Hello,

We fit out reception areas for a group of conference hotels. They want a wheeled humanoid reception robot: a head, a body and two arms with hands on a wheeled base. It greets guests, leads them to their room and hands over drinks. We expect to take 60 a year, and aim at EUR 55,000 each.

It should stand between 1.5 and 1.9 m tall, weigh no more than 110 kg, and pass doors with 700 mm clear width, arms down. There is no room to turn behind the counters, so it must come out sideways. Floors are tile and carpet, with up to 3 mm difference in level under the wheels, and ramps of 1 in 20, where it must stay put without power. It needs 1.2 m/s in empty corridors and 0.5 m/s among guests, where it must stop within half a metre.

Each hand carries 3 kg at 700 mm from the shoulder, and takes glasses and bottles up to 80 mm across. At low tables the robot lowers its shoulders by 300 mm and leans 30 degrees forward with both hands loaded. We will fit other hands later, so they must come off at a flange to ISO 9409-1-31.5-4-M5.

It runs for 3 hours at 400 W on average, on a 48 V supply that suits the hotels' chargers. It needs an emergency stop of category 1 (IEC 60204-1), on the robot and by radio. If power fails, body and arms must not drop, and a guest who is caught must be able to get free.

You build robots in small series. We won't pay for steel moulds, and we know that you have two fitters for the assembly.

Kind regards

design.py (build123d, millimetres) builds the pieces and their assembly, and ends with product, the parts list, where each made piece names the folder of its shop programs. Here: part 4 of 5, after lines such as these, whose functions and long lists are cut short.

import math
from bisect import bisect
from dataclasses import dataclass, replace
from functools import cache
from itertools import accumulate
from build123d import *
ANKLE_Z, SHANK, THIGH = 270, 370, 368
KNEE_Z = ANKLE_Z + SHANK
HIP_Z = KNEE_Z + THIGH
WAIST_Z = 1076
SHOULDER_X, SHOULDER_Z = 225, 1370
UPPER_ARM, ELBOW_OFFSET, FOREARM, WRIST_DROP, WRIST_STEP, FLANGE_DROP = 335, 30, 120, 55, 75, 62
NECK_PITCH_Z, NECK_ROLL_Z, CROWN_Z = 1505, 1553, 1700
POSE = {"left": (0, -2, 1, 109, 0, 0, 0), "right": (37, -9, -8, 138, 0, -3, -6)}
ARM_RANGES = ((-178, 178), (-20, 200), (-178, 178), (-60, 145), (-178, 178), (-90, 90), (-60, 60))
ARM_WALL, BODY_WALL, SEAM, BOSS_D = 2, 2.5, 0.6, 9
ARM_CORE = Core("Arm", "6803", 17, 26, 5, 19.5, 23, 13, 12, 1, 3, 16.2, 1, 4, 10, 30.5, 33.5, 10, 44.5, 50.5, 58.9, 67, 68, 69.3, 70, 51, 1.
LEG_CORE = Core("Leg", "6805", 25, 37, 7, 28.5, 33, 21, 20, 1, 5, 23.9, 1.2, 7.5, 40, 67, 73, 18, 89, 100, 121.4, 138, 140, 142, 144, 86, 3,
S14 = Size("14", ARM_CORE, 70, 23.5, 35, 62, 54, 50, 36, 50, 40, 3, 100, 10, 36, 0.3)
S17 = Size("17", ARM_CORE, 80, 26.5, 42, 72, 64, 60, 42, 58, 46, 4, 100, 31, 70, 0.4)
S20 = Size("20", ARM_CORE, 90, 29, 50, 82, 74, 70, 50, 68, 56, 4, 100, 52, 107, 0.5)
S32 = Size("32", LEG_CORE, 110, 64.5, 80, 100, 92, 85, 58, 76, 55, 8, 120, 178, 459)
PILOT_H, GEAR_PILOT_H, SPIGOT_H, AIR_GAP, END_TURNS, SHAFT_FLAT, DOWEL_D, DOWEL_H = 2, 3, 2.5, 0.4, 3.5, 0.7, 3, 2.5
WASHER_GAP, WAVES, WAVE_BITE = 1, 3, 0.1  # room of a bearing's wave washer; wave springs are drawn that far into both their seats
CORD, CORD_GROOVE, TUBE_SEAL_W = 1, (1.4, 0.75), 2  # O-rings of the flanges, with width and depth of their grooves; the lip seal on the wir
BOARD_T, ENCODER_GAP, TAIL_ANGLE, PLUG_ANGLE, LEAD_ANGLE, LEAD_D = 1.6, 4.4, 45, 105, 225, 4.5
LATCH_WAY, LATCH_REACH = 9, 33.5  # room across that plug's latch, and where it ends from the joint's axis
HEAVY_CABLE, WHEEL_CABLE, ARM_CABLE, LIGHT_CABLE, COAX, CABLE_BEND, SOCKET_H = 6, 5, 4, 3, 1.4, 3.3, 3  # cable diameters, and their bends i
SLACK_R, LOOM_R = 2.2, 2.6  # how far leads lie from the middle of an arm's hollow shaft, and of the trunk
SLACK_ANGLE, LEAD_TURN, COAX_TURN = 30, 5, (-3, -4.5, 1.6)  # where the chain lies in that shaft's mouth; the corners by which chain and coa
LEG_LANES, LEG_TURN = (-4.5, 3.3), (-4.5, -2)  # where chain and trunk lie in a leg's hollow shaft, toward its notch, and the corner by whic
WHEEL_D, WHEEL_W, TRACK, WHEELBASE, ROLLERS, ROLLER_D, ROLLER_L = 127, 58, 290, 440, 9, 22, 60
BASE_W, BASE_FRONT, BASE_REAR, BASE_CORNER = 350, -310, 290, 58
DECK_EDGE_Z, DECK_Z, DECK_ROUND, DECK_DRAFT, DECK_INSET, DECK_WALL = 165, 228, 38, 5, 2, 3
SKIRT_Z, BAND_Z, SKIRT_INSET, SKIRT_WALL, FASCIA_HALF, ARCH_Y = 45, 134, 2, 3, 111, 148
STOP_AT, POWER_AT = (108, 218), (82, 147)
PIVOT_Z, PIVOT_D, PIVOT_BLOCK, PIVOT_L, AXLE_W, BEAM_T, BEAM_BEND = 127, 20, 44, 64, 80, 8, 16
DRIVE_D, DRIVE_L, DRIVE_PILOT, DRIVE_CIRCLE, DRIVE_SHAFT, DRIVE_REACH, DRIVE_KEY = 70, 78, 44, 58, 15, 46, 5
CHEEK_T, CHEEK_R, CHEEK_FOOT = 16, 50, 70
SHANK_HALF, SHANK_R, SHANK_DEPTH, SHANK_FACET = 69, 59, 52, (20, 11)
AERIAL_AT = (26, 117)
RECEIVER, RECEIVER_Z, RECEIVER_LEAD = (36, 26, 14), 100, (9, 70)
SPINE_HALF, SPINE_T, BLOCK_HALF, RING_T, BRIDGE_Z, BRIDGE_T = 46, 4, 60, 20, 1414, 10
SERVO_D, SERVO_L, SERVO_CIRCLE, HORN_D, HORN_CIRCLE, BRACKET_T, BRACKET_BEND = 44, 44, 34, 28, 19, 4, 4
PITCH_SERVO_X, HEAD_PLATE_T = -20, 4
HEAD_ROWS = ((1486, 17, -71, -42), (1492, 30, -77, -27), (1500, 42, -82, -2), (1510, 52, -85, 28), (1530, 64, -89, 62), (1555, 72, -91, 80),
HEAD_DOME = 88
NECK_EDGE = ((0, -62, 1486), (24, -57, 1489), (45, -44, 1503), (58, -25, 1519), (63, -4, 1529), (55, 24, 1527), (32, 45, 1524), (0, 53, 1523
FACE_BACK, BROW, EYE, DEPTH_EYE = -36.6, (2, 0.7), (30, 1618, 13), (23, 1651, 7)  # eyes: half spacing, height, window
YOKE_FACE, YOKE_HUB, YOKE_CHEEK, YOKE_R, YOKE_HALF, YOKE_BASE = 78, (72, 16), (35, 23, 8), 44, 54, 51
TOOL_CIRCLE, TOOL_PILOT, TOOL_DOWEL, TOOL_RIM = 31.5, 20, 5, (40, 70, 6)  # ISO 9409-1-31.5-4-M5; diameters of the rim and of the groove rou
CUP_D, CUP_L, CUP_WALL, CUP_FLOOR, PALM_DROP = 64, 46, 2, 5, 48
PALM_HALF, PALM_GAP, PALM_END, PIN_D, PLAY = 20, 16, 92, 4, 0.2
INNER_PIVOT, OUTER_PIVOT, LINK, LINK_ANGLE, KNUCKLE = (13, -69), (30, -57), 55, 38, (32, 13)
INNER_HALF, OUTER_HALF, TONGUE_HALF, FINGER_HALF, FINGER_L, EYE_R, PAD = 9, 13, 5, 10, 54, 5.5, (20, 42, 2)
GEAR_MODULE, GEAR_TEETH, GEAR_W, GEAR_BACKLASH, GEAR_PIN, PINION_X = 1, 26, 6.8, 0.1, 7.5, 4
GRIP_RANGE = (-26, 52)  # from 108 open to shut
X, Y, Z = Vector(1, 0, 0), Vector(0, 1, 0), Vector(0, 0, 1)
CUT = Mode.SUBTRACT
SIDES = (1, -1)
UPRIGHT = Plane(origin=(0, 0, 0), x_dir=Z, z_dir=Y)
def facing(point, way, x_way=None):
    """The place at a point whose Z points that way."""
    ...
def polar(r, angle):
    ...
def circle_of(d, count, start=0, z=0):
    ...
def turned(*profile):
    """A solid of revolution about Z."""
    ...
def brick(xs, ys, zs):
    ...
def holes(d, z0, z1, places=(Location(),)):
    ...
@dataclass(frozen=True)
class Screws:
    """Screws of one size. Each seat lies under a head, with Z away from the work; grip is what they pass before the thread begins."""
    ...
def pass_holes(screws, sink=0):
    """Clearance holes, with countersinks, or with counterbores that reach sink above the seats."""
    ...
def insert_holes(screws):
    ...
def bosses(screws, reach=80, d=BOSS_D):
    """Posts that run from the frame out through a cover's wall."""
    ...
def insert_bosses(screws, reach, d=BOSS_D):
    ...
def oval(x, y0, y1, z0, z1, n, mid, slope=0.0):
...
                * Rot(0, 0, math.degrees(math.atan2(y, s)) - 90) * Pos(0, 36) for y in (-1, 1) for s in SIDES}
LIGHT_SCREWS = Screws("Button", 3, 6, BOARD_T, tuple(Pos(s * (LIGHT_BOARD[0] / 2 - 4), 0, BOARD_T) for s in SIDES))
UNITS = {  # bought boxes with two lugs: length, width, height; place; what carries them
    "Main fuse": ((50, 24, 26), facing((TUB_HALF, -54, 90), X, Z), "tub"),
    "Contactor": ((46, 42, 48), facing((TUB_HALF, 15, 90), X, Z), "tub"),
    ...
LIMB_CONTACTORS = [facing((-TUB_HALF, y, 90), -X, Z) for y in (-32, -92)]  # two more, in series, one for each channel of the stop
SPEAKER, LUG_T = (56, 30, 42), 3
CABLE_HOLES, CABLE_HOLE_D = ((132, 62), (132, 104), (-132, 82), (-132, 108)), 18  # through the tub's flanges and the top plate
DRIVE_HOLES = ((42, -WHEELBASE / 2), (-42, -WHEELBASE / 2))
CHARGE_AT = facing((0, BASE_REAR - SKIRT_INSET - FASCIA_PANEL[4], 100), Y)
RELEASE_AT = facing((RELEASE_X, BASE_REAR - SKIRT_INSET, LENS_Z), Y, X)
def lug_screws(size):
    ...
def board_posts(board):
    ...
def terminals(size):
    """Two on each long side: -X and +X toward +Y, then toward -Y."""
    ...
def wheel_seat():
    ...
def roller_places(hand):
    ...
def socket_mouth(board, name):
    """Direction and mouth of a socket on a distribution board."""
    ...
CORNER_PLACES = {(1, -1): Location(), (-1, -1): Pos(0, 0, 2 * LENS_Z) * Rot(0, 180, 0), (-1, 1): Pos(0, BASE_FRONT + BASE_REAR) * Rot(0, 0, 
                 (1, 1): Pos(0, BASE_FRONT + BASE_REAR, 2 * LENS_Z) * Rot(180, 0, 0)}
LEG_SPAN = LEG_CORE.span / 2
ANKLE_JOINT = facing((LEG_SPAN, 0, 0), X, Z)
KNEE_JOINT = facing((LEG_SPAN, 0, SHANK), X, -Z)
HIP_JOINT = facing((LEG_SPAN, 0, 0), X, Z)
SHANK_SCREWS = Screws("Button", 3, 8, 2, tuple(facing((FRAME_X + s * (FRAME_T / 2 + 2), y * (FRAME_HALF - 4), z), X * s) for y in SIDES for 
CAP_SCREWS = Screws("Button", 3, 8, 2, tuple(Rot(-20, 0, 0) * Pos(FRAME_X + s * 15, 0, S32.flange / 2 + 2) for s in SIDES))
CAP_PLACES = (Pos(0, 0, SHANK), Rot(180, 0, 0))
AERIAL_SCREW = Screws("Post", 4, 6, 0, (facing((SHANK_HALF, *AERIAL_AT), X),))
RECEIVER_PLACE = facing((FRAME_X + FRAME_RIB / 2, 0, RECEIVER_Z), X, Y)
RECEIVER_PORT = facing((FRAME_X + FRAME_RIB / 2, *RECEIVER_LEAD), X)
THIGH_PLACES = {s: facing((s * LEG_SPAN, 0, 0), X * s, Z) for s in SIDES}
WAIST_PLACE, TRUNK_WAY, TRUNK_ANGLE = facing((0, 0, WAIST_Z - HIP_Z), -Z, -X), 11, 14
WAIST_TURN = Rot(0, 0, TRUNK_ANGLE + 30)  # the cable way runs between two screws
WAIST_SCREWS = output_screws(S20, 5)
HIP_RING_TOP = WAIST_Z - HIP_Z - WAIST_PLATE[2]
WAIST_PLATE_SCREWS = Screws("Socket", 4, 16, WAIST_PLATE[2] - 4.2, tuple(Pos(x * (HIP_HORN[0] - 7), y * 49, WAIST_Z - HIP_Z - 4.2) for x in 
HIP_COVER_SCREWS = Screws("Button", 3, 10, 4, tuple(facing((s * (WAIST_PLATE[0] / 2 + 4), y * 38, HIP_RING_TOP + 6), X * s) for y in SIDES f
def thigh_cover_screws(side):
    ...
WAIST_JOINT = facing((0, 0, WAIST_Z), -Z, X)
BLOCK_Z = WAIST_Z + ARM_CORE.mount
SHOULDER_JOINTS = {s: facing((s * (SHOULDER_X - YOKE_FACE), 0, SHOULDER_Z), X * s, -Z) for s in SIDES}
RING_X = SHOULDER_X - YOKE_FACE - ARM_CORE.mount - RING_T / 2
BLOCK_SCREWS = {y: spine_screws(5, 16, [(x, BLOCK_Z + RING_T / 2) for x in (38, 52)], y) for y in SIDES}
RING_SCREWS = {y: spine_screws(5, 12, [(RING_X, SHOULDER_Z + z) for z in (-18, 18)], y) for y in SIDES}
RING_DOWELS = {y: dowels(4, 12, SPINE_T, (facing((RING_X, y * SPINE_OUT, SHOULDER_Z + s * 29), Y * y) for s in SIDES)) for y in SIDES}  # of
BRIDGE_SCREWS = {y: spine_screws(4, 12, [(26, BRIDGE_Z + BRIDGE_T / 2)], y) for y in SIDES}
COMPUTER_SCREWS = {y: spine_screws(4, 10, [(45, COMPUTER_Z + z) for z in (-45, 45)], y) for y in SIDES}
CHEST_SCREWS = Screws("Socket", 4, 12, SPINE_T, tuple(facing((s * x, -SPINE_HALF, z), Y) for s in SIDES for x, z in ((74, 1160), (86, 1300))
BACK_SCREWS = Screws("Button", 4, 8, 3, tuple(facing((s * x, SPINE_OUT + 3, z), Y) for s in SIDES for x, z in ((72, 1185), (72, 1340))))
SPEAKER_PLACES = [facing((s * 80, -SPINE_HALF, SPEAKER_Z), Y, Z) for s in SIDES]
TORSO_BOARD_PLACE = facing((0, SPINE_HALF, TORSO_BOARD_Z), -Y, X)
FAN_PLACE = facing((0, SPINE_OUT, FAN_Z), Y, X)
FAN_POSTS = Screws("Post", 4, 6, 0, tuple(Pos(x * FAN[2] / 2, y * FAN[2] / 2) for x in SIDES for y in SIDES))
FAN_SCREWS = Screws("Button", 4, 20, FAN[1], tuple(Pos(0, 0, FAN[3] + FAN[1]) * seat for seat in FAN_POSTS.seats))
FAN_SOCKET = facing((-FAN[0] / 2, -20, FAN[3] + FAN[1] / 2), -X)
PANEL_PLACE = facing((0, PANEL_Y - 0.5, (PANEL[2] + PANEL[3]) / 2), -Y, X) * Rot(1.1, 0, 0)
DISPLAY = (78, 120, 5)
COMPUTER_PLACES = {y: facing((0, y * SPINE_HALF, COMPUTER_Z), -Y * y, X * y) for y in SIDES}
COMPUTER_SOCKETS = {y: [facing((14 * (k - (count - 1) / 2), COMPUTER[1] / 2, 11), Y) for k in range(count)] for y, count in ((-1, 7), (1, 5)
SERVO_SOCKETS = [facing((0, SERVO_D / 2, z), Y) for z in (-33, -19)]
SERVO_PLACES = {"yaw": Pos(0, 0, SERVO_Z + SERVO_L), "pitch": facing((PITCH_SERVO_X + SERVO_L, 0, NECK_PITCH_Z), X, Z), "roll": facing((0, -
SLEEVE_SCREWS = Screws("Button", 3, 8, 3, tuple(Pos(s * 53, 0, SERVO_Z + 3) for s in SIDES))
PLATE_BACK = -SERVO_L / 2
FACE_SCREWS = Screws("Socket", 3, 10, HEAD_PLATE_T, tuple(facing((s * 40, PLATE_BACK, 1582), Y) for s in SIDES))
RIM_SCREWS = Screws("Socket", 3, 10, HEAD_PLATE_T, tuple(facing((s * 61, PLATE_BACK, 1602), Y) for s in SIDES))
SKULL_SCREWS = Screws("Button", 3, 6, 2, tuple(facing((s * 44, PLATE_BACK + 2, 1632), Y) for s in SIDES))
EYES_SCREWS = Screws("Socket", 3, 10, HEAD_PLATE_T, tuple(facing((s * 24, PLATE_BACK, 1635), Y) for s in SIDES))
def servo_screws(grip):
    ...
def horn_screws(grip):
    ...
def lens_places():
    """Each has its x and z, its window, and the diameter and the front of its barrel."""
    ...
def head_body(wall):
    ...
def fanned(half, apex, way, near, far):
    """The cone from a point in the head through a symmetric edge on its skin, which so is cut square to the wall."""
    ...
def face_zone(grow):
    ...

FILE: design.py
@cache
def head_shell():
    front = PLATE_BACK - HEAD_PLATE_T
    webs = [brick((s * 61, s * 90), (front, front - 9), (1597, 1607)) for s in SIDES]
    with BuildPart() as room:
        add(head_body(ARM_WALL))
        add([*insert_bosses(FACE_SCREWS, 90), *insert_bosses(RIM_SCREWS, 10, 10), *webs, *bosses(SKULL_SCREWS, 140, 11)], mode=CUT)
    with BuildPart() as shell:
        add(head_body(0))
        add(room.part, mode=CUT)
        add(fanned(NECK_EDGE, Vector(0, -4, CROWN_Z - 120), -Z, 35, 100), mode=CUT)
        insert_holes(FACE_SCREWS)
        insert_holes(RIM_SCREWS)
        pass_holes(SKULL_SCREWS, 140)
    return shell.part


def skull_zone(grow):
    """What belongs to the back of the head: all behind the seam, and its two posts."""
    return [brick((-100, 100), (-grow, 120), (1400, 1800)), *bosses(SKULL_SCREWS, 40, 13)]


def face_posts():
    return insert_bosses(FACE_SCREWS, 30, 11)


def make_head_back():
    with BuildPart() as zone:
        add(skull_zone(-SEAM / 2))
    with BuildPart() as back:
        add(head_shell())
        add(zone.part, mode=Mode.INTERSECT)
    return back.part


def make_head_rim():
    with BuildPart() as rim:
        add(head_shell())
        add([*skull_zone(SEAM / 2), face_zone(0.45), *face_posts()], mode=CUT)
    return rim.part


def make_face_plate():
    with BuildPart() as zone:
        add([face_zone(0), *face_posts()])
    with BuildPart() as face:
        add(head_shell())
        add(zone.part, mode=Mode.INTERSECT)
        for x, z, d, *_ in lens_places():
            holes(d, -70, -100, [facing((x, 0, z), Y)])
        z, w, front, back = HEAD_ROWS[-2]
        with BuildSketch(Plane.XY.offset(z)):  # the line under the visor
            Circle(100)
            add(Face(UPRIGHT * oval(0, -w + BROW[1], w - BROW[1], front + BROW[1], back - BROW[1], 2.2, (front + back) / 2)), mode=CUT)
        extrude(amount=BROW[0], mode=CUT)
    return face.part


def make_headset():
    w, z = HEAD_ROWS[-1][1], CROWN_Z - HEAD_DOME
    with BuildPart() as headset:
        with BuildSketch(Plane.XZ.offset(-9)):
            with Locations((0, z)):
                Ellipse(w + 3.5, HEAD_DOME + 3.5)
                Ellipse(w + 1, HEAD_DOME + 1, mode=CUT)
                Rectangle(300, 200, align=(Align.CENTER, Align.MAX), mode=CUT)
        extrude(amount=7)
        add(facing((w, 5, z), X) * turned((0, 0), (12, 0), (12, 5, 1), (0, 5)))
        add(facing((-w, 5, z), -X) * turned((0, 0), (12, 0), (24, 3), (24, 15, 3), (0, 15)))
        add(Pos(-w - 9, 3, z) * turned((0, -5), (5, -5), (5, -26), (17, -30), (17, -84, 4), (0, -84)))
    return headset.part


# ---------------------------------------------------------------- where each piece sits, and in which order it goes in

places, bodies, fasteners = {}, {}, {}
joints, couples, drives, loops, joins, stops, bends, tools, tyres, cables = ([] for _ in range(10))


def xyz(v):
    return [round(c, 4) + 0.0 for c in Vector(v)]


class Link:
    """A frame on one body, in the pose as drawn. Places, points and ways are given in it."""

    def __init__(self, body, frame=Location()):
        self.body, self.frame = body, frame
        bodies.setdefault(body, [])

    def within(self, place):
        return Link(self.body, self.frame * place)

    def point(self, p=(0, 0, 0)):
        return (self.frame * Pos(p)).position

    def way(self, v):
        return self.point(v) - self.point()

    def put(self, piece, place=Location()):
        places.setdefault(piece, []).append(self.frame * place)
        bodies[self.body].append(f"{piece}-{len(places[piece])}")
        return bodies[self.body][-1]

    def step(self, copies, way=Z, travel=120):
        return {"put": [copies] if isinstance(copies, str) else list(copies), "from": xyz(self.way(way)), "travel": travel}

    def fit(self, piece, way=Z, place=Location(), travel=120):
        return self.step(self.put(piece, place), way, travel)

    def screw(self, screws, sunk=0):
        """One step for each direction from which these screws are driven; sunk is the depth of their wells."""
        fasteners[screws.name], steps = (screws.kind, screws.d, screws.length), {}
        for seat in screws.seats:
            way = Plane(seat).z_dir
            steps.setdefault(tuple(xyz(way)), self.step([], way, screws.length + sunk + 5))["put"].append(self.put(screws.name, seat))
        return list(steps.values())

    def dowel(self, pins, host):
        """One step for each pin, which is pressed into host."""
        return [join(self.fit(f"Pin {pins.d}x{pins.length}", Plane(seat).z_dir, seat * Pos(0, 0, -pins.length), pins.length), host, "press") for seat in pins.seats]

    def inserts(self, screws, host):
        steps = [self.fit(f"Insert M{screws.d}", Plane(seat).z_dir, seat * Pos(0, 0, -screws.grip), 10) for seat in screws.seats]
        joins.extend([last(step), host, "press"] for step in steps)  # they are knurled and melted in
        return steps

    def built(self, name, steps, way=Z, travel=150):
        """A group that is built aside, and the step that brings it in."""
        return [{"group": name, "steps": steps}, self.step("@" + name, way, travel)]


def last(step):
    return step["put"][-1]


def join(step, other, how):
    joins.append([last(step), other if isinstance(other, str) else last(other), how])
    return step


def hinge(name, parent, child, axis, span=None, drawn=0, **more):
    """The axis runs through the child's origin; span is the whole range, and drawn the angle as drawn."""
    joints.append({"name": name, "type": "hinge", "on": parent.body, "moves": child.body, "at": xyz(child.point()), "axis": xyz(child.way(axis)), **more})
    if span:
        joints[-1]["range"] = [span[0] - drawn, span[1] - drawn]


def ball_bearing(core, inner, outer, way):
    """Both rings, each from z = 0 up in its own frame."""
    return outer.step([inner.put(f"Bearing {core.bearing} inner ring"), outer.put(f"Bearing {core.bearing} outer ring")], way, 70)


def cartridge(joint, size, case, out, speed, lidded=True):
    """Steps that build a joint cartridge and screw it into the link of case; out is the frame of its output."""
    c, n, family = size.core, size.name, size.core.name
    rotor = Link(f"{joint} rotor", case.frame)
    housing, shaft, plate = case.fit(f"Motor housing {n}"), rotor.fit(f"{family} rotor shaft"), case.fit(f"Front plate {n}")
    stator, magnets = join(case.fit(f"Stator {n}"), housing, "glue"), join(rotor.fit(f"Rotor {n}"), shaft, "glue")
    # Both bearings are pressed on by their inner rings, and then slide into their seats.
    races = [ball_bearing(c, rotor.within(Pos(0, 0, z)), case.within(Pos(0, 0, z)), way) for z, way in ((-c.housing - WASHER_GAP, Z), (-c.wall - c.bearing_w, -Z))]
    joins.extend([race["put"][0], last(shaft), "press"] for race in races)
    join(races[1], housing, "glue")
    bush, seal = (join(rotor.fit(f"{family} tube {piece}", way, travel=20), shaft, "press") for piece, way in (("bush", -Z), ("seal", Z)))
    generator, clip = join(rotor.fit(f"Wave generator {n}", travel=40), shaft, "glue"), join(rotor.fit(f"Circlip {c.shaft}", travel=10), shaft, "snap")
    spindle = [shaft, bush, seal, magnets, *races]

    def o_ring(face, way):
        return case.fit(f"O-ring {plate_pilot(size) + 2}", place=Pos(0, 0, face + way * CORD_GROOVE[1] / 2), travel=60)
    if c is LEG_CORE:
        carrier, cup = out.step([case.put("Output bearing outer ring"), out.put("Output bearing inner ring")]), out.fit(f"Reducer output {n}", -Z)
        (front, rear), (first, second) = gear_housing_ends(), clip_grooves(c)
        spindle.append(join(rotor.fit(f"Circlip {c.shaft}", -Z, Pos(0, 0, second[2] - c.clip_t - first[2]), 30), shaft, "snap"))
        gears = [case.fit(f"Reducer ring {n}"), o_ring(rear, -1), case.fit("Leg gear housing"), o_ring(front, 1),
                 *out.built(f"{joint} output", [carrier, cup, *out.screw(CUP_BOSS_SCREWS, 40)])]
        brake = [case.step([rotor.put("Leg brake disc"), case.put("Leg brake")], -Z), *case.screw(BRAKE_SCREWS, 25)]
    else:
        gears = [carrier := (cup := case.step([case.put(f"Reducer ring {n}"), out.put(f"Reducer output {n}")]))]
        brake = [rotor.step([rotor.put(piece) for piece in ("Arm brake hub", "Arm brake disc", "Arm brake plate", f"Brake spring {n}")], -Z),
                 join(case.fit("Arm brake", -Z), housing, "glue")]
    tube = join(out.fit(f"{family} wire tube", travel=150), carrier, "press")
    board = case.fit(f"{family} drive board", -Z, Pos(0, 0, -c.board) * Rot(180, 0, 0))
    steps = [
        housing, stator, *case.built(f"{joint} rotor", spindle), case.fit(f"{family} preload washer", travel=40), plate, join(case.fit(f"{family} oil seal"), plate, "press"),
        generator, clip, o_ring(-size.length, 1), *gears, *case.screw(cartridge_screws(size)), *brake,
        join(rotor.fit(f"{family} rotor encoder ring", -Z), shaft, "glue"), tube, join(out.fit(f"{family} output encoder ring", -Z), tube, "glue"),
        *case.built(f"{joint} board", [board, join(case.fit(f"{family} board grommet", travel=20), board, "press")], -Z)]
    if lidded:
        lid = case.fit(f"{family} joint lid", -Z)
        pads = [join(case.fit("Board pad", place=place, travel=10), lid, "glue") for place in circle_of(c.tail_circle, 3, TAIL_ANGLE, post_ends(c))]
        steps += case.built(f"{joint} lid", [lid, *pads], -Z)
    steps += case.screw(tail_screws(c, lidded))
    driven = next(j for j in joints if j["name"] == joint)
    sense = 1 if (case.way(Z).dot(Vector(driven["axis"])) > 0) == (driven["on"] == case.body) else -1
    hinge(f"{joint} rotor", case, rotor, Z)
    couples.append({"follows": f"{joint} rotor", "drive": joint, "ratio": sense * size.ratio, "between": [last(generator), last(cup)], "unit": True})
    drives.append({"joint": joint, "by": [last(stator), last(magnets)], "rated": size.rated, "peak": size.peak, "speed": speed, "brake": True})
    motor_leads(case, size)
    return [*case.built(f"{joint} cartridge", steps), *case.screw(flange_screws(size))]


def idler_cheek(name, piece, core, cheek, lid, screws):
    """The second cheek of a fork goes on with its bearing."""
    plate, race = cheek.fit(piece), ball_bearing(core, Link(lid.body, cheek.frame), cheek, -Z)
    return [*cheek.built(name, [plate, join(race, plate, "press")], travel=60), *cheek.screw(screws)]


def lay_gripper(side, hand):
    name, palm = f"{side} grip", hand.fit("Palm")
    onto_gear = facing((0, INNER_HALF, 0), Y, X)
    beside = 90 / GEAR_TEETH
    toward = math.degrees(math.atan2(INNER_PIVOT[1] - PINION_AT[1], PINION_AT[0] - INNER_PIVOT[0]))
    horn = Link(f"{side} grip pinion", hand.frame * Pos(PINION_AT[0], 0, PINION_AT[1]) * onto_gear * Rot(0, 0, 2 * toward + 180 - LINK_ANGLE - beside))
    servo = hand.step([hand.put("Grip servo"), horn.put("Grip servo output")])
    gear = join(horn.fit("Finger gear", travel=20), servo, "glue")
    steps = [palm, *hand.built(f"{name} servo", [servo, gear], travel=60), *hand.screw(GRIP_SERVO_SCREWS)]
    hinge(name, hand, horn, -Z, GRIP_RANGE)
    # The servo shuts with its peak torque, 45 N on each pad, and its brake holds that without power: at a friction of 0.5 the pads bear 4.6 kg.
    # A harder pull on a finger turns the servo back against the brake.
    drives.append({"joint": name, "by": servo["put"], "rated": 2.5, "peak": 5, "speed": 60, "brake": True})
    driver = name

    def pin(link, length, x, z, host):
        return join(link.fit(f"Pin {PIN_D}x{length}", Y, facing((x, -length / 2, z), Y), 50), host, "press")
    for s, finger_name in zip(SIDES, (f"{side} finger A", f"{side} finger B")):
        turn = Rot(0, 0, 90 - 90 * s)
        inner = Link(f"{finger_name} inner link", hand.frame * Pos(s * INNER_PIVOT[0], 0, INNER_PIVOT[1]) * Rot(0, 90 - s * (90 - LINK_ANGLE), 0))
        outer = Link(f"{finger_name} outer link", hand.frame * turn * Pos(OUTER_PIVOT[0], 0, OUTER_PIVOT[1]))
        finger = Link(finger_name, hand.frame * turn * Pos(INNER_PIVOT[0] + LINK_END[0], 0, INNER_PIVOT[1] + LINK_END[1]))
        link, wheel = inner.fit("Inner link"), inner.fit("Finger gear", Y, onto_gear * Rot(0, 0, -beside), 20)
        dowel = join(join(inner.fit(f"Pin {DOWEL_D}x16", Y, facing((GEAR_PIN, INNER_HALF + GEAR_W - 16, 0), Y), 20), link, "press"), wheel, "press")
        crank, blade = outer.fit("Outer link", X, travel=40), finger.fit("Finger")
        pad = join(finger.fit("Finger pad", -X, facing((PAD_X + PAD[2], 0, -FINGER_L + PAD[1] / 2 + 1.5), -X, Y), 10), blade, "glue")
        steps += [*hand.built(inner.body, [link, wheel, dowel], Vector(0.3, 0, -1).normalized() if s > 0 else -X, 50),
                  pin(hand, 2 * PALM_HALF, s * INNER_PIVOT[0], INNER_PIVOT[1], palm), crank, pin(hand, 2 * PALM_HALF, s * OUTER_PIVOT[0], OUTER_PIVOT[1], palm),
                  *finger.built(finger_name, [blade, pad], -Z, 40), pin(inner, 2 * INNER_HALF, LINK, 0, link), pin(outer, 2 * OUTER_HALF, *LINK_END, crank)]
        hinge(inner.body, hand, inner, Y * s, GRIP_RANGE)
        hinge(outer.body, hand, outer, Y, GRIP_RANGE)
        hinge(finger_name, inner, finger, -Y, GRIP_RANGE)
        loops.append({"between": [finger.body, outer.body], "at": xyz(finger.point((HEEL[0], 0, HEEL[1]))), "axis": xyz(finger.way(Y))})
        couples.append({"follows": inner.body, "drive": driver, "ratio": 1, "between": [last(wheel), last(gear)]})
        driver, gear = inner.body, wheel
    steps += [hand.fit("Hand camera", -Z, travel=30), *hand.screw(HAND_CAMERA_SCREWS)]
    cup = hand.fit("Gripper cup")
    cupped = hand.built(f"{side} gripper cup", [cup, join(hand.fit(f"Pin {TOOL_DOWEL}x10", Z, TOOL_DOWEL_AT * Pos(0, 0, -CUP_FLOOR), 20), cup, "press")], -Z, 30)
    tools.append({"on": last(palm), "at": xyz(hand.point((0, 0, -PALM_END - 40))), "payload_kg": 3})
    return [*cupped, *hand.screw(TOOL_SCREWS), *hand.built(f"{side} gripper", steps, -Z, 50), *hand.screw(CUP_SCREWS)]


def lay_arm(side, s, torso):
    q = POSE[side]
    shoulder = Pos(s * SHOULDER_X, 0, SHOULDER_Z) * Rot(-q[0], 0, 0)
    yoke = Link(f"{side} shoulder yoke", shoulder * Rot(0, 90 - 90 * s, 0))
    barrel = Link(f"{side} shoulder", shoulder * Rot(0, -s * q[1], 0))
    upper = Link(f"{side} upper arm", barrel.frame * Rot(0, 0, q[2]))
    fore = Link(f"{side} forearm", upper.frame * ELBOW_PLACE * Rot(-q[3], 0, 0))
    fork = Link(f"{side} wrist fork", fore.frame * FOREARM_AXIS * Pos(0, 0, -FOREARM - WRIST_DROP) * Rot(0, 0, q[4]))
    block = Link(f"{side} wrist", fork.frame * Rot(0, q[5], 0))
    stirrup = Link(f"{side} hand", block.frame * Pos(0, 0, -WRIST_STEP) * Rot(-q[6], 0, 0))
    hand, elbow = stirrup.within(Pos(0, 0, -FLANGE_DROP)), upper.within(ELBOW_PLACE)
    names = [f"{side} {axis}" for axis in ("shoulder pitch", "shoulder roll", "upper arm twist", "elbow", "forearm twist", "wrist 1", "wrist 2")]
    chain = (torso, yoke, barrel, upper, fore, fork, block, stirrup)
    for k, axis in enumerate((-X * s, -Y * s, Z, -X, Z, Y, -X)):
        hinge(names[k], chain[k], chain[k + 1], axis, ARM_RANGES[k], q[k])
    cases = [torso.within(SHOULDER_JOINTS[s]), barrel.within(ROLL_JOINT), barrel.within(TWIST_OUT), elbow.within(ELBOW_JOINT), fore.within(FOREARM_JOINT),
             block.within(WRIST1_JOINT), block.within(WRIST2_JOINT)]
    outs = [yoke.within(PITCH_OUT), yoke.within(ROLL_OUT), upper.within(TUBE_TOP), fore.within(ELBOW_OUT), fork.within(FOREARM_OUT), fork.within(WRIST1_OUT), stirrup.within(WRIST2_OUT)]
    drive = [cartridge(names[k], size, cases[k], outs[k], 180, k in (1, 3, 5, 6)) for k, size in enumerate((S20, S20, S17, S17, S14, S14, S14))]
    plug, flip = upper.within(PLUG_PLACE), Rot(180, 0, 0)
    arm_cables(s, torso, barrel, upper, cases, outs, hand)
    socket, wrist_hub, shoulder_ring, yoke_hub = fore.fit("Forearm socket", place=FOREARM_AXIS), outs[4].fit("Wrist hub"), barrel.fit("Shoulder ring"), outs[0].fit("Yoke hub")

    def both_cheeks(out, pins, hub):
        return out.dowel(pins.at(Location(), IDLER), hub)
    forearm = [
        socket, *outs[3].dowel(ELBOW_DOWELS, socket), *drive[4], outs[3].fit("Elbow drive cheek"), *outs[3].screw(ELBOW_CHEEK_SCREWS),
        fore.fit("Forearm front cover", -Y), *fore.screw(FOREARM_COVER_SCREWS.only(0, 1)),
        wrist_hub, *outs[4].screw(WRIST_HUB_SCREWS), *both_cheeks(outs[5], WRIST_DOWELS, wrist_hub), outs[5].fit("Wrist cheek", travel=40), *outs[5].screw(WRIST_CHEEK_SCREWS),
        *block.built(block.body, [block.fit("Wrist frame"), *drive[5], *drive[6], block.fit("Wrist front cover", -Y), block.fit("Wrist rear cover", Y),
                                  *block.screw(BLOCK_COVER_SCREWS)], -Y, 90),
        *outs[5].screw(WRIST_CHEEK_OUT), *idler_cheek(f"{side} wrist cheek", "Wrist cheek", ARM_CORE, outs[5].within(IDLER), block, WRIST_CHEEK_SCREWS),
        fork.fit("Wrist fork cover", Y, travel=55), fork.fit("Wrist fork cover", -Y, Rot(0, 0, 180), 55), *fork.screw(FORK_COVER_SCREWS),
        *hand.built(stirrup.body, [hand.fit("Stirrup base"), outs[6].fit("Stirrup ear"), *outs[6].screw(EAR_SCREWS)], X), *outs[6].screw(EAR_OUT),
        *idler_cheek(f"{side} stirrup ear", "Stirrup ear", ARM_CORE, outs[6].within(IDLER), block, EAR_SCREWS),
        *lay_gripper(side, hand)]
    plate = plug.fit("Elbow plug")
    bush = join(plug.fit("Small cable bush", place=Pos(ELBOW_RING_X, 0, SMALL_BUSH[1]), travel=30), plate, "press")
    arm = [
        shoulder_ring, *barrel.dowel(BAND_DOWELS, shoulder_ring), barrel.fit("Arm band", -Z), *barrel.screw(BAND_SCREWS), *drive[1], *drive[2],
        barrel.fit("Shoulder front cover", -Y), barrel.fit("Shoulder rear cover", Y), *barrel.screw(BARREL_COVER_SCREWS),
        outs[2].fit("Arm hub"), *outs[2].screw(ARM_HUB_SCREWS), upper.fit("Arm tube", -Z), *outs[2].screw(TUBE_SCREWS),
        *upper.built(f"{side} elbow", [elbow.fit("Elbow ring"), plate, *plug.screw(PLUG_SCREWS), bush, *drive[3]], -Z), *plug.screw(TUBE_SCREWS),
        upper.fit("Upper arm left cover", X), upper.fit("Upper arm right cover", -X), *outs[2].screw(TUBE_COVER_SCREWS), *plug.screw(TUBE_COVER_SCREWS),
        *fore.built(fore.body, forearm, X), *outs[3].screw(ELBOW_CHEEK_OUT),
        *idler_cheek(f"{side} elbow cheek", "Elbow idler cheek", ARM_CORE, outs[3].within(IDLER), upper, ELBOW_CHEEK_SCREWS.at((ELBOW_OUT * IDLER).inverse() * IDLER_ELBOW)),
        fore.fit("Forearm left cover", X), fore.fit("Forearm right cover", -X), *fore.screw(FOREARM_COVER_SCREWS.only(2, 3, 4, 5))]
    return [
        *drive[0], yoke_hub, *outs[0].screw(YOKE_HUB_SCREWS), *both_cheeks(outs[1], YOKE_DOWELS, yoke_hub),
        outs[1].fit("Yoke cheek", travel=40), *outs[1].screw(YOKE_CHEEK_SCREWS),
        {"group": f"{side} arm", "steps": arm}, {"put": [f"@{side} arm"], "path": [xyz(barrel.way(-Y * 5)), xyz(X * s * 300)]},
        *outs[1].screw(YOKE_CHEEK_OUT), *idler_cheek(f"{side} yoke cheek", "Yoke cheek", ARM_CORE, outs[1].within(IDLER), barrel, YOKE_CHEEK_SCREWS),
        yoke.fit("Yoke cover", Y, travel=60), yoke.fit("Yoke cover", -Y, flip, 60), *yoke.screw(YOKE_COVER_SCREWS, 20)]


def lay_wheel(name, carrier, s, y):
    """Steps for the drive, and for the wheel. Seen from above, the top rollers form an X."""
    case = carrier.within(DRIVE_PLACES[s, y])
    hub = Link(name, case.frame)
    rim, hand = hub.within(Pos(0, 0, wheel_seat() + WHEEL_W / 2)), s * y
    motor = {"put": [case.put("Wheel drive"), hub.put("Wheel drive shaft")], "path": [xyz(case.way(-Z * (DRIVE_REACH + 2))), [0, 150 * y, 0]]}
    frame = rim.put("Right-hand wheel frame" if hand > 0 else "Left-hand wheel frame")
    rollers = [rim.put("Wheel roller", place) for place in roller_places(hand)]  # each spins on its axle in the bought wheel
    hinge(name, carrier, hub, Z * s)
    drives.append({"joint": name, "by": motor["put"], "rated": 7, "peak": 20, "speed": 1400, "brake": True})
    tyres.append([name, *rollers])
    return [motor, *case.screw(DRIVE_SCREWS[y])], [rim.step([frame, *rollers]), hub.fit("End washer", place=Pos(0, 0, DRIVE_REACH)), *hub.screw(WHEEL_SCREW)]


def lay_board(link, piece, board):
    posts = board_posts(board)
    screws = Screws("Button", 3, 6, BOARD_T, tuple(Pos(0, 0, SPACER_H + BOARD_T) * seat for seat in posts.seats))
    return [*lay_spacers(link, "Board spacer", posts), link.fit(piece, place=Pos(0, 0, SPACER_H), travel=30), *link.screw(screws)]


def lay_spacers(link, piece, posts):
    return [link.fit(piece, Plane(seat).z_dir, seat, 20) for seat in posts.seats]


def lay_unit(link, piece, size):
    return [link.fit(piece, travel=70), *link.screw(lug_screws(size))]


def lay_panel_device(link, pieces, thread, wall):
    return [link.step([link.put(piece) for piece in pieces], travel=50), link.fit(f"Panel nut M{thread}", -Z, Pos(0, 0, -wall), 40)]


def lay_skirt(base, end):
    skirt = base.fit("Rear skirt" if end > 0 else "Front skirt")
    steps = [skirt]
    for s in SIDES:
        light = base.within(LIGHT_PLACES[s, end])
        steps += [*light.inserts(LIGHT_SCREWS, last(skirt)), light.fit("Light board"), *light.screw(LIGHT_SCREWS),
                  join(base.fit("Corner lens", Y * end, CORNER_PLACES[s, end]), skirt, "glue")]
    if end > 0:
        for place, piece, thread in ((CHARGE_AT, "Charge socket", 22), (RELEASE_AT, "Release button", 16), (facing((BASE_W / 2 - SKIRT_INSET, *POWER_AT), X), "Power button", 16)):
            steps += lay_panel_device(base.within(place), [piece], thread, SKIRT_WALL)
    else:
        steps.append(join(base.fit("Lidar pane", -Y, travel=30), skirt, "glue"))
    spacers = [base.fit("Skirt spacer" if length == SKIRT_SPACER else "Short skirt spacer", Plane(seat).z_dir, seat, 20) for seat, length in zip(SKIRT_POSTS[end].seats, SKIRT_SPACERS[end])]
    return [*spacers, *base.built(last(skirt).lower()[:-2], steps, Y * end, 320), *base.screw(SKIRT_SCREWS[end], 30)]

def lay_base(base, shank):
    pivot = base.within(PIVOT_PLACE)
    axle = Link("rear axle")
    block = axle.within(facing((0, WHEELBASE / 2, PIVOT_Z), Y, X))
    housing, beam = block.fit("Pivot block", -Y), axle.fit("Axle beam")
    buffers = base.step([base.put("Axle buffer", place) for place in BUFFER_PLACES], -Z, 30)
    posts = base.step([base.put("Axle stop", place) for place in STOP_PLACES], -Z, 30)
    hinge("rear axle", base, block, Z, (-ROCK, ROCK), holds_by=[last(buffers), last(beam)])
    wheels = {(s, y): lay_wheel(f"{'front' if y < 0 else 'rear'} {'left' if s > 0 else 'right'} wheel", base if y < 0 else axle, s, y) for s, y in DRIVE_PLACES}
    bushes = [join(block.fit("Pivot bush", Z * s, Rot(90 - 90 * s, 0, 0) * Pos(0, 0, PIVOT_L / 2), 40), housing, "press") for s in SIDES]
    bends.extend([copy, last(beam)] for copy in buffers["put"])
    stops.extend({"joint": "rear axle", "at": -s * ROCK, "between": [last(beam), copy]} for s, copy in zip(SIDES, posts["put"]))
    hinge("ankle", base, shank, X, (0, 61))
    cheek, covers = base.within(ANKLE_OUT), [shank.fit(f"Shank {side} cover", way, Rot(0, -90, 0)) for side, way in (("front", -Y), ("rear", Y))]
    knee_out = Link("thigh", Pos(0, 0, KNEE_Z) * THIGH_PLACES[1])
    hinge("knee", shank, knee_out, -Z, (0, 151))
    frame = shank.fit("Shank frame")
    column = [frame, join(shank.fit("Small cable bush", X, RECEIVER_PORT, 30), frame, "press"), *lay_unit(shank.within(RECEIVER_PLACE), "Stop receiver", RECEIVER),
              *cartridge("ankle", S32, shank.within(ANKLE_JOINT), cheek, 45), *cartridge("knee", S32, shank.within(KNEE_JOINT), knee_out, 60),
              *covers, *shank.screw(SHANK_SCREWS), *shank.inserts(AERIAL_SCREW, last(covers[1])),
              *[shank.fit("Barrel cap", Z * s, place) for s, place in zip(SIDES, CAP_PLACES)], *shank.screw(CAP_SCREWS.at(*CAP_PLACES))]
    units = {carrier: [step for piece, (size, place, on) in UNITS.items() if on == carrier for step in lay_unit(base.within(place), piece, size)] for carrier in ("tub", "bulkhead", "top")}
    units["tub"] += [step for place in LIMB_CONTACTORS for step in lay_unit(base.within(place), "Contactor", UNITS["Contactor"][0])]
    front_lidar, rear = base.built("front lidar", [base.fit("Lidar bracket"), base.fit("Lidar", Z, LIDAR_PLACE), *base.screw(LIDAR_SCREWS)], -Z, 40), base.within(REAR_LIDAR_PLACE)
    rear_lidar = base.built("rear lidar", [rear.fit("Lidar"), rear.step([rear.put("Lidar spacer", Pos(s * 20, 0)) for s in SIDES], travel=20)])
    sides = [step for side in map(base.within, SIDE_PLACES) for step in (*lay_spacers(side, "Skirt spacer", SIDE_POSTS), side.fit("Side panel", X), *side.screw(SIDE_SCREWS))]
    deck = [base.fit("Deck cover"), *lay_panel_device(base.within(Pos(*STOP_AT, DECK_Z)), ["Stop button", "Stop button cap"], 22, DECK_WALL)]
    tub, top = base.fit("Chassis tub"), base.fit("Top plate")
    # The cable bushes hold by barbs, which are not drawn
    liners = [join(base.fit("Cable bush", place=Pos(x, y, TOP_Z), travel=30), top, "press") for x, y in (*CABLE_HOLES, *DRIVE_HOLES)]
    nuts = base.step([base.put("Lock nut M6", seat * Pos(0, 0, -TOP_SCREWS.grip) * Rot(180, 0, 0)) for seat in TOP_SCREWS.seats], -Z, 12)
    return [
        tub, *wheels[1, -1][0], *wheels[-1, -1][0],
        *base.built("bulkhead", [base.fit("Bulkhead"), pivot.fit("Pivot pin"), *pivot.screw(PIVOT_SCREWS), *units["bulkhead"]], Y), *base.screw(BULKHEAD_SCREWS),
        *axle.built("rear axle", [housing, *bushes, beam, *axle.screw(BEAM_SCREWS), *wheels[1, 1][0], *wheels[-1, 1][0]], Y),
        pivot.fit("End washer", place=Pos(0, 0, PIVOT_END)), *pivot.screw(PIVOT_END_SCREW),
        *units["tub"],
        *base.built("top plate", [
            top, *liners, buffers, posts, *front_lidar, *base.screw(LIDAR_BRACKET_SCREWS), *rear_lidar, *base.screw(REAR_LIDAR_SCREWS), *units["top"],
            *lay_board(base.within(POWER_BOARD_PLACE), "Power board", POWER_BOARD), base.fit("Ankle well"), *base.screw(WELL_SCREWS), cheek.fit("Ankle cheek", -X), *cheek.screw(CHEEK_SCREWS),
            *shank.built("shank", column, -X), *cheek.screw(LEG_OUT_SCREWS), *idler_cheek("ankle cheek", "Ankle cheek", LEG_CORE, cheek.within(LEG_IDLER), shank, CHEEK_SCREWS)]),
        *base.screw(TOP_SCREWS), nuts, *base.built("battery", [base.fit("Battery tray"), base.fit("Battery"), *base.screw(BATTERY_SCREWS)], -Z, 160), *base.screw(TRAY_SCREWS),
        *sum((wheel for _, wheel in wheels.values()), []), *lay_skirt(base, -1), *lay_skirt(base, 1), *sides,
        base.step([base.put("Deck spacer", seat) for seat in DECK_POSTS.seats], travel=30), *base.built("deck", deck, travel=560), *base.screw(DECK_SCREWS),
        base.fit("Left ankle cowl"), base.fit("Right ankle cowl"), *base.screw(COWL_SCREWS.at(ANKLE_OUT, ANKLE_OUT * LEG_IDLER)),
        shank.fit("Aerial", X, AERIAL_SCREW.seats[0])]


def lay_thigh(shank, hip, torso):
    left, right = (Link("thigh", Pos(0, 0, KNEE_Z) * THIGH_PLACES[1]), Link("second thigh link", Pos(0, 0, KNEE_Z) * THIGH_PLACES[-1]))
    ends = (Location(), Pos(THIGH, 0))
    hinge("hip", left, hip, X, (-58, 104))
    hinge("waist", hip, torso.within(Pos(0, 0, WAIST_Z)), Z, (-174, 174))
    hinge("second thigh link", shank, right, Z, (0, 151))
    loops.append({"between": [right.body, hip.body], "at": xyz(right.point((THIGH, 0, 0))), "axis": xyz(X)})
    waist_out, idler = hip.within(WAIST_PLACE * WAIST_TURN), right.fit("Right thigh link")
    races = [join(ball_bearing(LEG_CORE, Link(host.body, right.frame * end), right.within(end), Z), idler, "press") for host, end in zip((shank, hip), ends)]
    washers = [step for case in (shank.within(KNEE_JOINT), hip.within(HIP_JOINT))
               for step in (case.fit("End washer", -Z, stub_screw(LEG_CORE).seats[0] * Pos(0, 0, -3)), *case.screw(stub_screw(LEG_CORE)))]
    waist = [torso.fit("Waist block", place=Pos(0, 0, BLOCK_Z)), *cartridge("waist", S20, torso.within(WAIST_JOINT), waist_out, 90, False),
             hip.within(WAIST_PLACE).fit("Waist plate"), *waist_out.screw(WAIST_SCREWS)]
    return [
        left.fit("Left thigh link"), *left.screw(LEG_OUT_SCREWS),
        *hip.built("hip", [hip.fit("Hip ring"), *cartridge("hip", S32, hip.within(HIP_JOINT), left.within(ends[1]), 60)], -X), *left.screw(LEG_OUT_SCREWS.at(ends[1])),
        *right.built("second thigh link", [idler, *races]), *washers,
        left.fit("Left thigh cover"), *left.screw(thigh_cover_screws(1)), right.fit("Right thigh cover"), *right.screw(thigh_cover_screws(-1)),
        *torso.built("waist", waist), *hip.screw(WAIST_PLATE_SCREWS), hip.fit("Hip cover", Y), hip.fit("Hip cover", -Y, Rot(0, 0, 180)), *hip.screw(HIP_COVER_SCREWS)]


def lay_torso(torso):
    """The frame, and then the shells, which close it last."""
    def computer(piece, y):
        return [torso.fit(piece, -Y * y, COMPUTER_PLACES[y]), *torso.screw(COMPUTER_SCREWS[y])]

    def shoulder(s):
        mount = torso.fit("Shoulder mount", Y, SHOULDER_JOINTS[s])
        return torso.built(f"{'left' if s > 0 else 'right'} shoulder mount", [mount, *(step for pins in RING_DOWELS.values() for step in torso.dowel(pins.at(Pos((s - 1) * RING_X, 0)), mount))], Y)
    front = [torso.fit("Front spine plate"), *computer("Control computer", -1), *[step for place in SPEAKER_PLACES for step in lay_unit(torso.within(place), "Loudspeaker", SPEAKER)],
             *shoulder(1), *shoulder(-1), *torso.screw(RING_SCREWS[-1])]
    fan = torso.within(FAN_PLACE)
    rear = [torso.fit("Rear spine plate"), *computer("AI computer", 1), *lay_board(torso.within(TORSO_BOARD_PLACE), "Torso board", TORSO_BOARD),
            *lay_spacers(fan, "Fan spacer", FAN_POSTS), fan.fit("Fan", travel=30), *fan.screw(FAN_SCREWS)]
    chest, panel = torso.fit("Chest shell"), torso.within(PANEL_PLACE)
    glass = panel.fit("Chest panel")
    joins.append([last(glass), last(chest), "glue"])
    return ([*torso.built("front spine", front, -Y), *torso.screw(BLOCK_SCREWS[-1]), *torso.built("rear spine", rear, Y), *torso.screw(BLOCK_SCREWS[1]), *torso.screw(RING_SCREWS[1])],
            [*torso.built("chest", [chest, *torso.inserts(CHEST_SCREWS, last(chest)), *panel.built("display", [glass, join(panel.fit("Display", -Z), glass, "glue")])], -Y, 110),
             *torso.screw(CHEST_SCREWS), torso.fit("Back shell", Y), *torso.screw(BACK_SCREWS)])


def lay_head(torso):
    chain = [torso, Link("neck"), Link("nape"), Link("head")]
    head, servos = chain[3], []
    for k, (axis, span) in enumerate((("yaw", 70), ("pitch", 27), ("roll", 20))):
        case, horn = chain[k].within(SERVO_PLACES[axis]), chain[k + 1].within(SERVO_PLACES[axis])
        servo = case.step([case.put("Neck servo"), horn.put("Neck servo output")], travel=60)
        hinge(f"neck {axis}", case, horn, Z, (-span, span))
        drives.append({"joint": f"neck {axis}", "by": servo["put"], "rated": 3, "peak": 7, "speed": 120, "brake": False})
        servos.append(([servo, *case.screw(servo_screws(BRACKET_T if k else BRIDGE_T))], horn.screw(horn_screws(HEAD_PLATE_T if k == 2 else BRACKET_T))))
    neck = [torso.fit("Neck bridge", place=Pos(0, 0, BRIDGE_Z)), *servos[0][0], chain[1].fit("Yaw bracket", place=SERVO_PLACES["yaw"]), *servos[0][1], *servos[1][0],
            chain[2].fit("Pitch bracket", X, Pos(0, 0, NECK_PITCH_Z)), *servos[1][1], *servos[2][0], torso.fit("Neck sleeve", travel=170), *torso.screw(SLEEVE_SCREWS)]
    rim, face, back = head.fit("Head rim"), head.fit("Face plate"), head.fit("Head back", Y)
    neck_cables(chain)
    return [*torso.built("neck", neck), *torso.screw(BRIDGE_SCREWS[-1]), *torso.screw(BRIDGE_SCREWS[1]),
            *head.built("head plate", [head.fit("Head plate"), head.fit("Head camera", -Y), *head.screw(EYES_SCREWS)], -Y), *servos[2][1],
            *head.built("head rim", [rim, *head.inserts(RIM_SCREWS, last(rim))], -Y), *head.screw(RIM_SCREWS),
            *head.built("face", [face, *head.inserts(FACE_SCREWS, last(face))], -Y), *head.screw(FACE_SCREWS),
            back, *head.screw(SKULL_SCREWS), join(head.fit("Headset"), back, "clamp")]


def lay_robot():
    base, shank, hip, torso = Link("base"), Link("shank", Pos(0, 0, ANKLE_Z)), Link("hip", Pos(0, 0, HIP_Z)), Link("torso")
    order = [*lay_base(base, shank), *lay_thigh(shank, hip, torso)]
    frame, shells = lay_torso(torso)
    order += [*frame, *lay_head(torso), *lay_arm("left", 1, torso), *lay_arm("right", -1, torso), *shells]
    base_cables(base)
    trunk_cables(base, shank, hip, torso)
    torso_cables(torso)
    return order


def copies(piece, shape):
    return [shape.moved(place) for place in places[piece]]


# ---------------------------------------------------------------- cables

def cable(d, *stretches, finish="black rubber", follows=0):
    """Each stretch is a link and the corners that lie on it; every corner is rounded to the cable's bend, or to that of a thicker one which it follows."""
    corners = [(link.body, link.point(p)) for link, *points in stretches for p in points]
    legs = [b[1] - a[1] for a, b in zip(corners, corners[1:])]
    turns = [0, *(math.radians(a.get_angle(b)) for a, b in zip(legs, legs[1:])), 0]
    wanted = [CABLE_BEND * max(d, follows) * math.tan(turn / 2) for turn in turns]
    room = [min(1, leg.length / max(wanted[k] + wanted[k + 1], 0.1)) for k, leg in enumerate(legs)]
    ways, through = [leg.normalized() for leg in legs], []
    for k, (body, corner) in enumerate(corners):
        before, after = ways[max(k - 1, 0)], ways[min(k, len(ways) - 1)]
        reach = wanted[k] * min(room[max(k - 1, 0):k + 1])
        crown = [(corner + (after - before).normalized() * reach * math.tan(turns[k] / 4), (before + after).normalized())] if turns[k] > 0.7 else []
        for point, way in ((corner - before * reach, before), *crown, (corner + after * reach, after)):
            if not through or (point - Vector(through[-1][1])).length > 1.5:
                through.append([body, xyz(point), xyz(way)])
    cables.append({"d": d, "finish": finish, "through": through})


def leaving(link, socket, straight, start=0.1):
    """The stretch that runs straight out of a socket."""
    return link.within(socket), (0, 0, start), (0, 0, straight)


def entering(link, socket, straight, end=0.1):
    return link.within(socket), (0, 0, straight), (0, 0, end)


def board_plug(place, board, name, aside=0.0):
    """The mouth of a plug on a distribution board."""
    angle, mouth = socket_mouth(board, name)
    return place * Pos(*mouth, SPACER_H + BOARD_T + 3) * Rot(0, 0, angle) * facing((0, aside, 0), X)


def beside(stretches, offset):
    """The stretches of a cable that lies beside these; offset is given in the first link, across the first leg."""
    corners = [(link.body, link.point(p)) for link, *points in stretches for p in points]
    ways, offset, moved = [(b[1] - a[1]).normalized() for a, b in zip(corners, corners[1:])], stretches[0][0].way(offset), []
    for k, (body, corner) in enumerate(corners):
        before, after = ways[max(k - 1, 0)], ways[min(k, len(ways) - 1)]
        shift = offset - before * (offset.dot(before + after) / before.dot(before + after))
        moved.append((Link(body), corner + shift))
        offset = shift - after * shift.dot(after)
    return moved


def plug_depth(core):
    return -core.board - BOARD_T - core.cable * 4 / 3 + 1.3


def side_plug(core):
    """The plug of a drive board that looks out through the notch."""
    return facing((core.chamber_d / 2 - (1 if core is ARM_CORE else 5), 0, plug_depth(core)), X)


def shaft_plug(core, corner):
    """The corners from the board's second plug to the hollow shaft."""
    return (*polar(outlet_radius(core), PLUG_ANGLE), plug_depth(core)), (*corner, plug_depth(core))


def motor_leads(case, size):
    """The stator's phases and thermistor, and the brake's two wires, to the drive board."""
    core = size.core
    cable(LIGHT_CABLE + 1, (case.within(lead_start(size)), (0, 0, stack_ends(core)[1] - END_TURNS)), (case.within(lead_place(core)), (0, 0, -core.board)), finish="orange plastic")
    if core is LEG_CORE:
        cable(1.5, (case.within(lead_place(core)), (3.5, -2, -core.board + ENCODER_GAP), (3.5, -2, -core.board)), finish="blue plastic")
    else:
        cable(1.5, (case.within(BRAKE_PLACE), (-2, 4.6, -14), (-4.5, 10, -13), (-5, 10.6, core.chamber - core.board - BOARD_T)), finish="blue plastic")


def slack(case, start, end):
    """Half a turn or more that a lead makes in an arm's hollow shaft, from the angle start to the corner end: it gives length as the joint twists."""
    x, y, _ = (case.frame.inverse() * Pos(end[1])).position
    sweep = round(math.degrees(math.atan2(y, x)) - start) % 360
    sweep -= 360 * (sweep < 180)
    return [(case, (*polar(SLACK_R, start + sweep * k / 4), -48 + 9.5 * k)) for k in range(4)]


def arm_cables(s, torso, barrel, upper, cases, outs, hand):
    """A chain of 48 V and the bus goes from each drive board to the next; the hand camera's coax runs unbroken beside it."""
    side, depth, inside = side_plug(ARM_CORE), plug_depth(ARM_CORE), (0, 0, -10)
    plug, crest = shaft_plug(ARM_CORE, polar(-LEAD_TURN, PLUG_ANGLE)), (*COAX_TURN[:2], depth - COAX_TURN[2])
    shoulder = (side.position.X + 2, -LATCH_WAY / 2, crest[2])  # the coax passes over the outer socket, beside the latch
    ways = (  # from each joint to the next, and the side on which the coax lies
        ([(outs[0], inside, (0, 0, 12)), (outs[1], (YOKE_FACE - 12, 0, 11), (0, 0, 11), inside)], Y),
        ([leaving(cases[1], side, 8), (barrel, (29, -25, -40), (37, -14, -49)), entering(cases[2], side, 14)], X),
        ([(outs[2], inside, (0, 0, 40)), (upper, (ELBOW_RING_X, 0, -225), (ELBOW_RING_X, 0, -268), (-26, -5, -276)), entering(cases[3], side, 16)], -Y),
        ([(outs[3], inside, (0, 0, 8.3), (ELBOW_OFFSET, -36, 8.3), (ELBOW_OFFSET, -FOREARM - depth, 8.3)), (cases[4].within(side), (0, 0, 0.1))], Vector(*polar(1, 220))),
        ([(outs[4], inside, (0, 0, 9)), (outs[5], (WRIST_DROP - 9, 0, 8.3), (0, 0, 8.3), inside)], Y),
        ([leaving(cases[5], side, 13), (cases[5], (37.5, 26, -61)), entering(cases[6], side, 13)], Y),
        ([(outs[6], inside, (0, 0, 8), (FLANGE_DROP - 15, 0, 8)), (hand, (0, 0, 15), (0, 0, -4))], Y))
    chain, coax = ([beside(way, across * lane) for way, across in ways] for lane in (-0.8, 2))
    cable(ARM_CABLE, leaving(torso, torso_plug("left arm" if s > 0 else "right arm"), 18), (torso, (s * 74, 34, 1318)), entering(cases[0], side, 28))
    for k, (lead, lane) in enumerate(zip(chain, coax)):
        if cases[k].body != lead[0][0].body:  # it leaves by the hollow shaft
            lead[:0], lane[:0] = [(cases[k], *plug), *slack(cases[k], SLACK_ANGLE, lead[0])], [(cases[k], crest), *slack(cases[k], SLACK_ANGLE - 180, lane[0])]
        else:
            lane[0] = (cases[k], shoulder)
        if k in (0, 4):  # and enters by the next one
            lead += [*slack(cases[k + 1], SLACK_ANGLE, lead[-1])[::-1], (cases[k + 1], *plug[::-1])]
            lane += [*slack(cases[k + 1], SLACK_ANGLE - 180, lane[-1])[::-1], (cases[k + 1], crest)]
        elif k < 6:
            lane[-1] = (cases[k + 1], shoulder)
        cable(ARM_CABLE, *lead, *[(hand.within(GRIP_SOCKET), (0, 0, 0.1))] * (k == 6))
    cable(COAX, leaving(torso, COMPUTER_PLACES[1] * COMPUTER_SOCKETS[1][2 + 2 * s], 16), (torso, (s * 76, 0, 1304), (s * 79, -3, 1335)), (cases[0], (24, 0, depth - 3)), *sum(coax, []),
          (hand, (-11.5, 0, -9), (-11.5, -6, -60.5)), entering(hand, HAND_CAMERA_SOCKET, 20), finish="grey plastic", follows=ARM_CABLE)


def neck_cables(chain):
    torso, d = chain[0], LIGHT_CABLE
    yaw, pitch, roll = (link.within(place) for link, place in zip(chain, SERVO_PLACES.values()))
    cable(d, leaving(torso, torso_plug("neck"), 14), entering(yaw, SERVO_SOCKETS[0], 13))
    cable(d, leaving(yaw, SERVO_SOCKETS[1], 16), (torso, (-27, 27, 1456), (-37, 0, 1464)), (chain[1], (-30, -24, 1474), (-12, -38, 1486)), entering(pitch, SERVO_SOCKETS[0], 14))
    cable(d, leaving(pitch, SERVO_SOCKETS[1], 15), (chain[1], (-17, -33, 1519), (-35, -16, 1502)), (chain[2], (-38, 11, 1508)), entering(roll, SERVO_SOCKETS[0], 16))
    cable(d, (chain[3], (0, PLATE_BACK - HEAD_PLATE_T, 1635), (0, 10, 1635), (10, 34, 1590)), (chain[2], (10, 32, 1535)), (torso, (12, 35, 1470), (12, 33, 1408), (8, 14, 1385), (-14, 14, 1330)),
          entering(torso, COMPUTER_PLACES[1] * COMPUTER_SOCKETS[1][1], 18))
    ear = -HEAD_ROWS[-1][1] - 9, 3, CROWN_Z - HEAD_DOME
    cable(2.5, (chain[3].within(Pos(ear)), (-5, 0, -11), (-22, -4, -36), (-20, -6, -88), (0, -6, -102), (0, 0, -84)))  # the headset's own lead


def base_plug(name, aside=0.0):
    return board_plug(POWER_BOARD_PLACE, POWER_BOARD, name, aside)


def torso_plug(name, aside=0.0):
    return board_plug(TORSO_BOARD_PLACE, TORSO_BOARD, name, aside)


def unit_terminals(name):
    size, place, _ = UNITS[name]
    return [place * terminal for terminal in terminals(size)]

def trunk_cables(base, shank, hip, torso):
    """The leg's chain goes from board to board. Beside it five leads run unbroken from the base to the torso, and the stop receiver's as far as the shank."""
    side, x, near, far, lane = side_plug(LEG_CORE), LEG_SPAN + plug_depth(LEG_CORE), LEG_SPAN + CHEEK_T + 6.5, LEG_SPAN + CHEEK_T + 14, 14.5
    ankle, knee, hips, thigh = shank.within(ANKLE_JOINT), shank.within(KNEE_JOINT), hip.within(HIP_JOINT), Link("thigh", Pos(0, 0, KNEE_Z))
    low, high = LEG_LANES
    shaft, d = shaft_plug(LEG_CORE, LEG_TURN), LIGHT_CABLE
    cable(HEAVY_CABLE, leaving(base, base_plug("leg"), 26), (base, (near, 82, 191), (near, 0, 188), (near, 0, ANKLE_Z + low)), (ankle, *shaft[::-1]))
    cable(HEAVY_CABLE, leaving(ankle, side, 40), entering(knee, side, 40))
    cable(HEAVY_CABLE, (knee, *shaft), (thigh, (near, 0, -low), (near, 0, THIGH + low)), (hips, *shaft[::-1]))
    top = HIP_RING_TOP + 2
    trunk = [(base, (near, 80, 200), (near, 55, 200), (near - 1, 0, ANKLE_Z + high)), (shank, (x, 0, high), (x, lane, 22), (x, lane, 50), (x, lane, SHANK - 22), (x, 0, SHANK - high)),
             (thigh, (far, 0, -high), (far, 0, THIGH + high)), (hip, (x, 0, high), (x, lane, 22), (x, lane, top), (0, 0, top)), (torso, (0, 0, 1290))]
    leads = [beside(trunk, Vector(u, 0, v)) for k in range(5) for u, v in [polar(LOOM_R, 72 * k)]]
    ends = (  # the start in the base, the end in the torso, and the colour
        ([leaving(base, base_plug("torso feed", TERMINAL_PITCH / 2), 38)], [(torso, (1, -3, 1296), (2, -2, 1316), (6, 8, 1322)), entering(torso, torso_plug("feed", TERMINAL_PITCH / 2), 11)], "red"),
        ([leaving(base, base_plug("torso feed", -TERMINAL_PITCH / 2), 30)], [(torso, (3, 0, 1304)), entering(torso, torso_plug("feed", -TERMINAL_PITCH / 2), 19)], "black"),
        ([leaving(base, base_plug("torso 24 V"), 14), (base, (20, 97, 200), (88, 101, 203))], [(torso, (1, 3, 1298)), entering(torso, torso_plug("24 V in"), 15)], "yellow"),
        ([leaving(base, base_plug("torso signal"), 18), (base, (16, 92, 200), (88, 94, 200))], [(torso, (-4, 2, 1318)), entering(torso, torso_plug("signal in"), 15)], "green"),
        ([leaving(base, unit_terminals("Network switch")[1], 14), (base, (30, 60, 196), (56, 88, 197), (94, 89, 195))], [(torso, (-3, -3, 1304)), entering(torso, COMPUTER_PLACES[-1] * COMPUTER_SOCKETS[-1][2], 26)], "blue"))
    for lead, (start, end, colour) in zip(leads, ends):
        cable(d, *start, *lead, *end, finish=f"{colour} plastic")
    receiver, (u, v) = [RECEIVER_PLACE * terminal for terminal in terminals(RECEIVER)], polar(LOOM_R + 2.2, 108)
    cable(2, (shank, (SHANK_HALF - 6.1, *AERIAL_AT), (48, *AERIAL_AT), (20, 9, 130)), entering(shank, receiver[1], 17))
    cable(d, leaving(base, unit_terminals("Safety relay")[0] * Pos(0, -2), 14), (base, (-138, 122, 210), (92, 112, 212)), *beside(trunk, Vector(u, 0, v))[:3], (shank, (-59, 6, 2), (-53, 22, 22), (-52, *RECEIVER_LEAD)),
          entering(shank, receiver[3], 17), finish="orange plastic")


def torso_cables(torso):
    d, logic = LIGHT_CABLE, "yellow plastic"
    control, ai = ([COMPUTER_PLACES[y] * socket for socket in COMPUTER_SOCKETS[y]] for y in (-1, 1))
    cable(ARM_CABLE, leaving(torso, torso_plug("waist"), 16), (torso, (66, 16, 1340), (66, 16, 1180), (66, 0, WAIST_Z - plug_depth(ARM_CORE))), (torso.within(WAIST_JOINT * side_plug(ARM_CORE)), (0, 0, 0.1)))
    cable(d, leaving(torso, torso_plug("AI computer"), 15), entering(torso, ai[3], 20), finish=logic)
    cable(d, leaving(torso, torso_plug("control computer"), 16), entering(torso, control[4], 30), finish=logic)
    cable(ARM_CABLE, leaving(torso, torso_plug("buses"), 20), entering(torso, control[5], 28), finish="green plastic")
    cable(2, leaving(torso, torso_plug("fan"), 12), (torso, (-67, 35, 1420), (-67, 58, 1420), (-60, 66, 1390)), entering(torso, FAN_PLACE * FAN_SOCKET, 14), finish=logic)
    cable(d, leaving(torso, ai[2], 16), (torso, (-9, 0, 1302)), entering(torso, control[3], 18), finish="blue plastic")
    cable(d, leaving(torso, control[1], 108), (torso, (28, -72, 1392), (28, -72, 1320)), (torso.within(PANEL_PLACE), (28, 45, -DISPLAY[2] - 0.1)))
    for place, socket, s in zip(SPEAKER_PLACES, (control[0], control[6]), SIDES):
        cable(d, leaving(torso, socket, 14), (torso, (s * 108, -32, 1290)), entering(torso, place * terminals(SPEAKER)[1 if s > 0 else 3], 13))
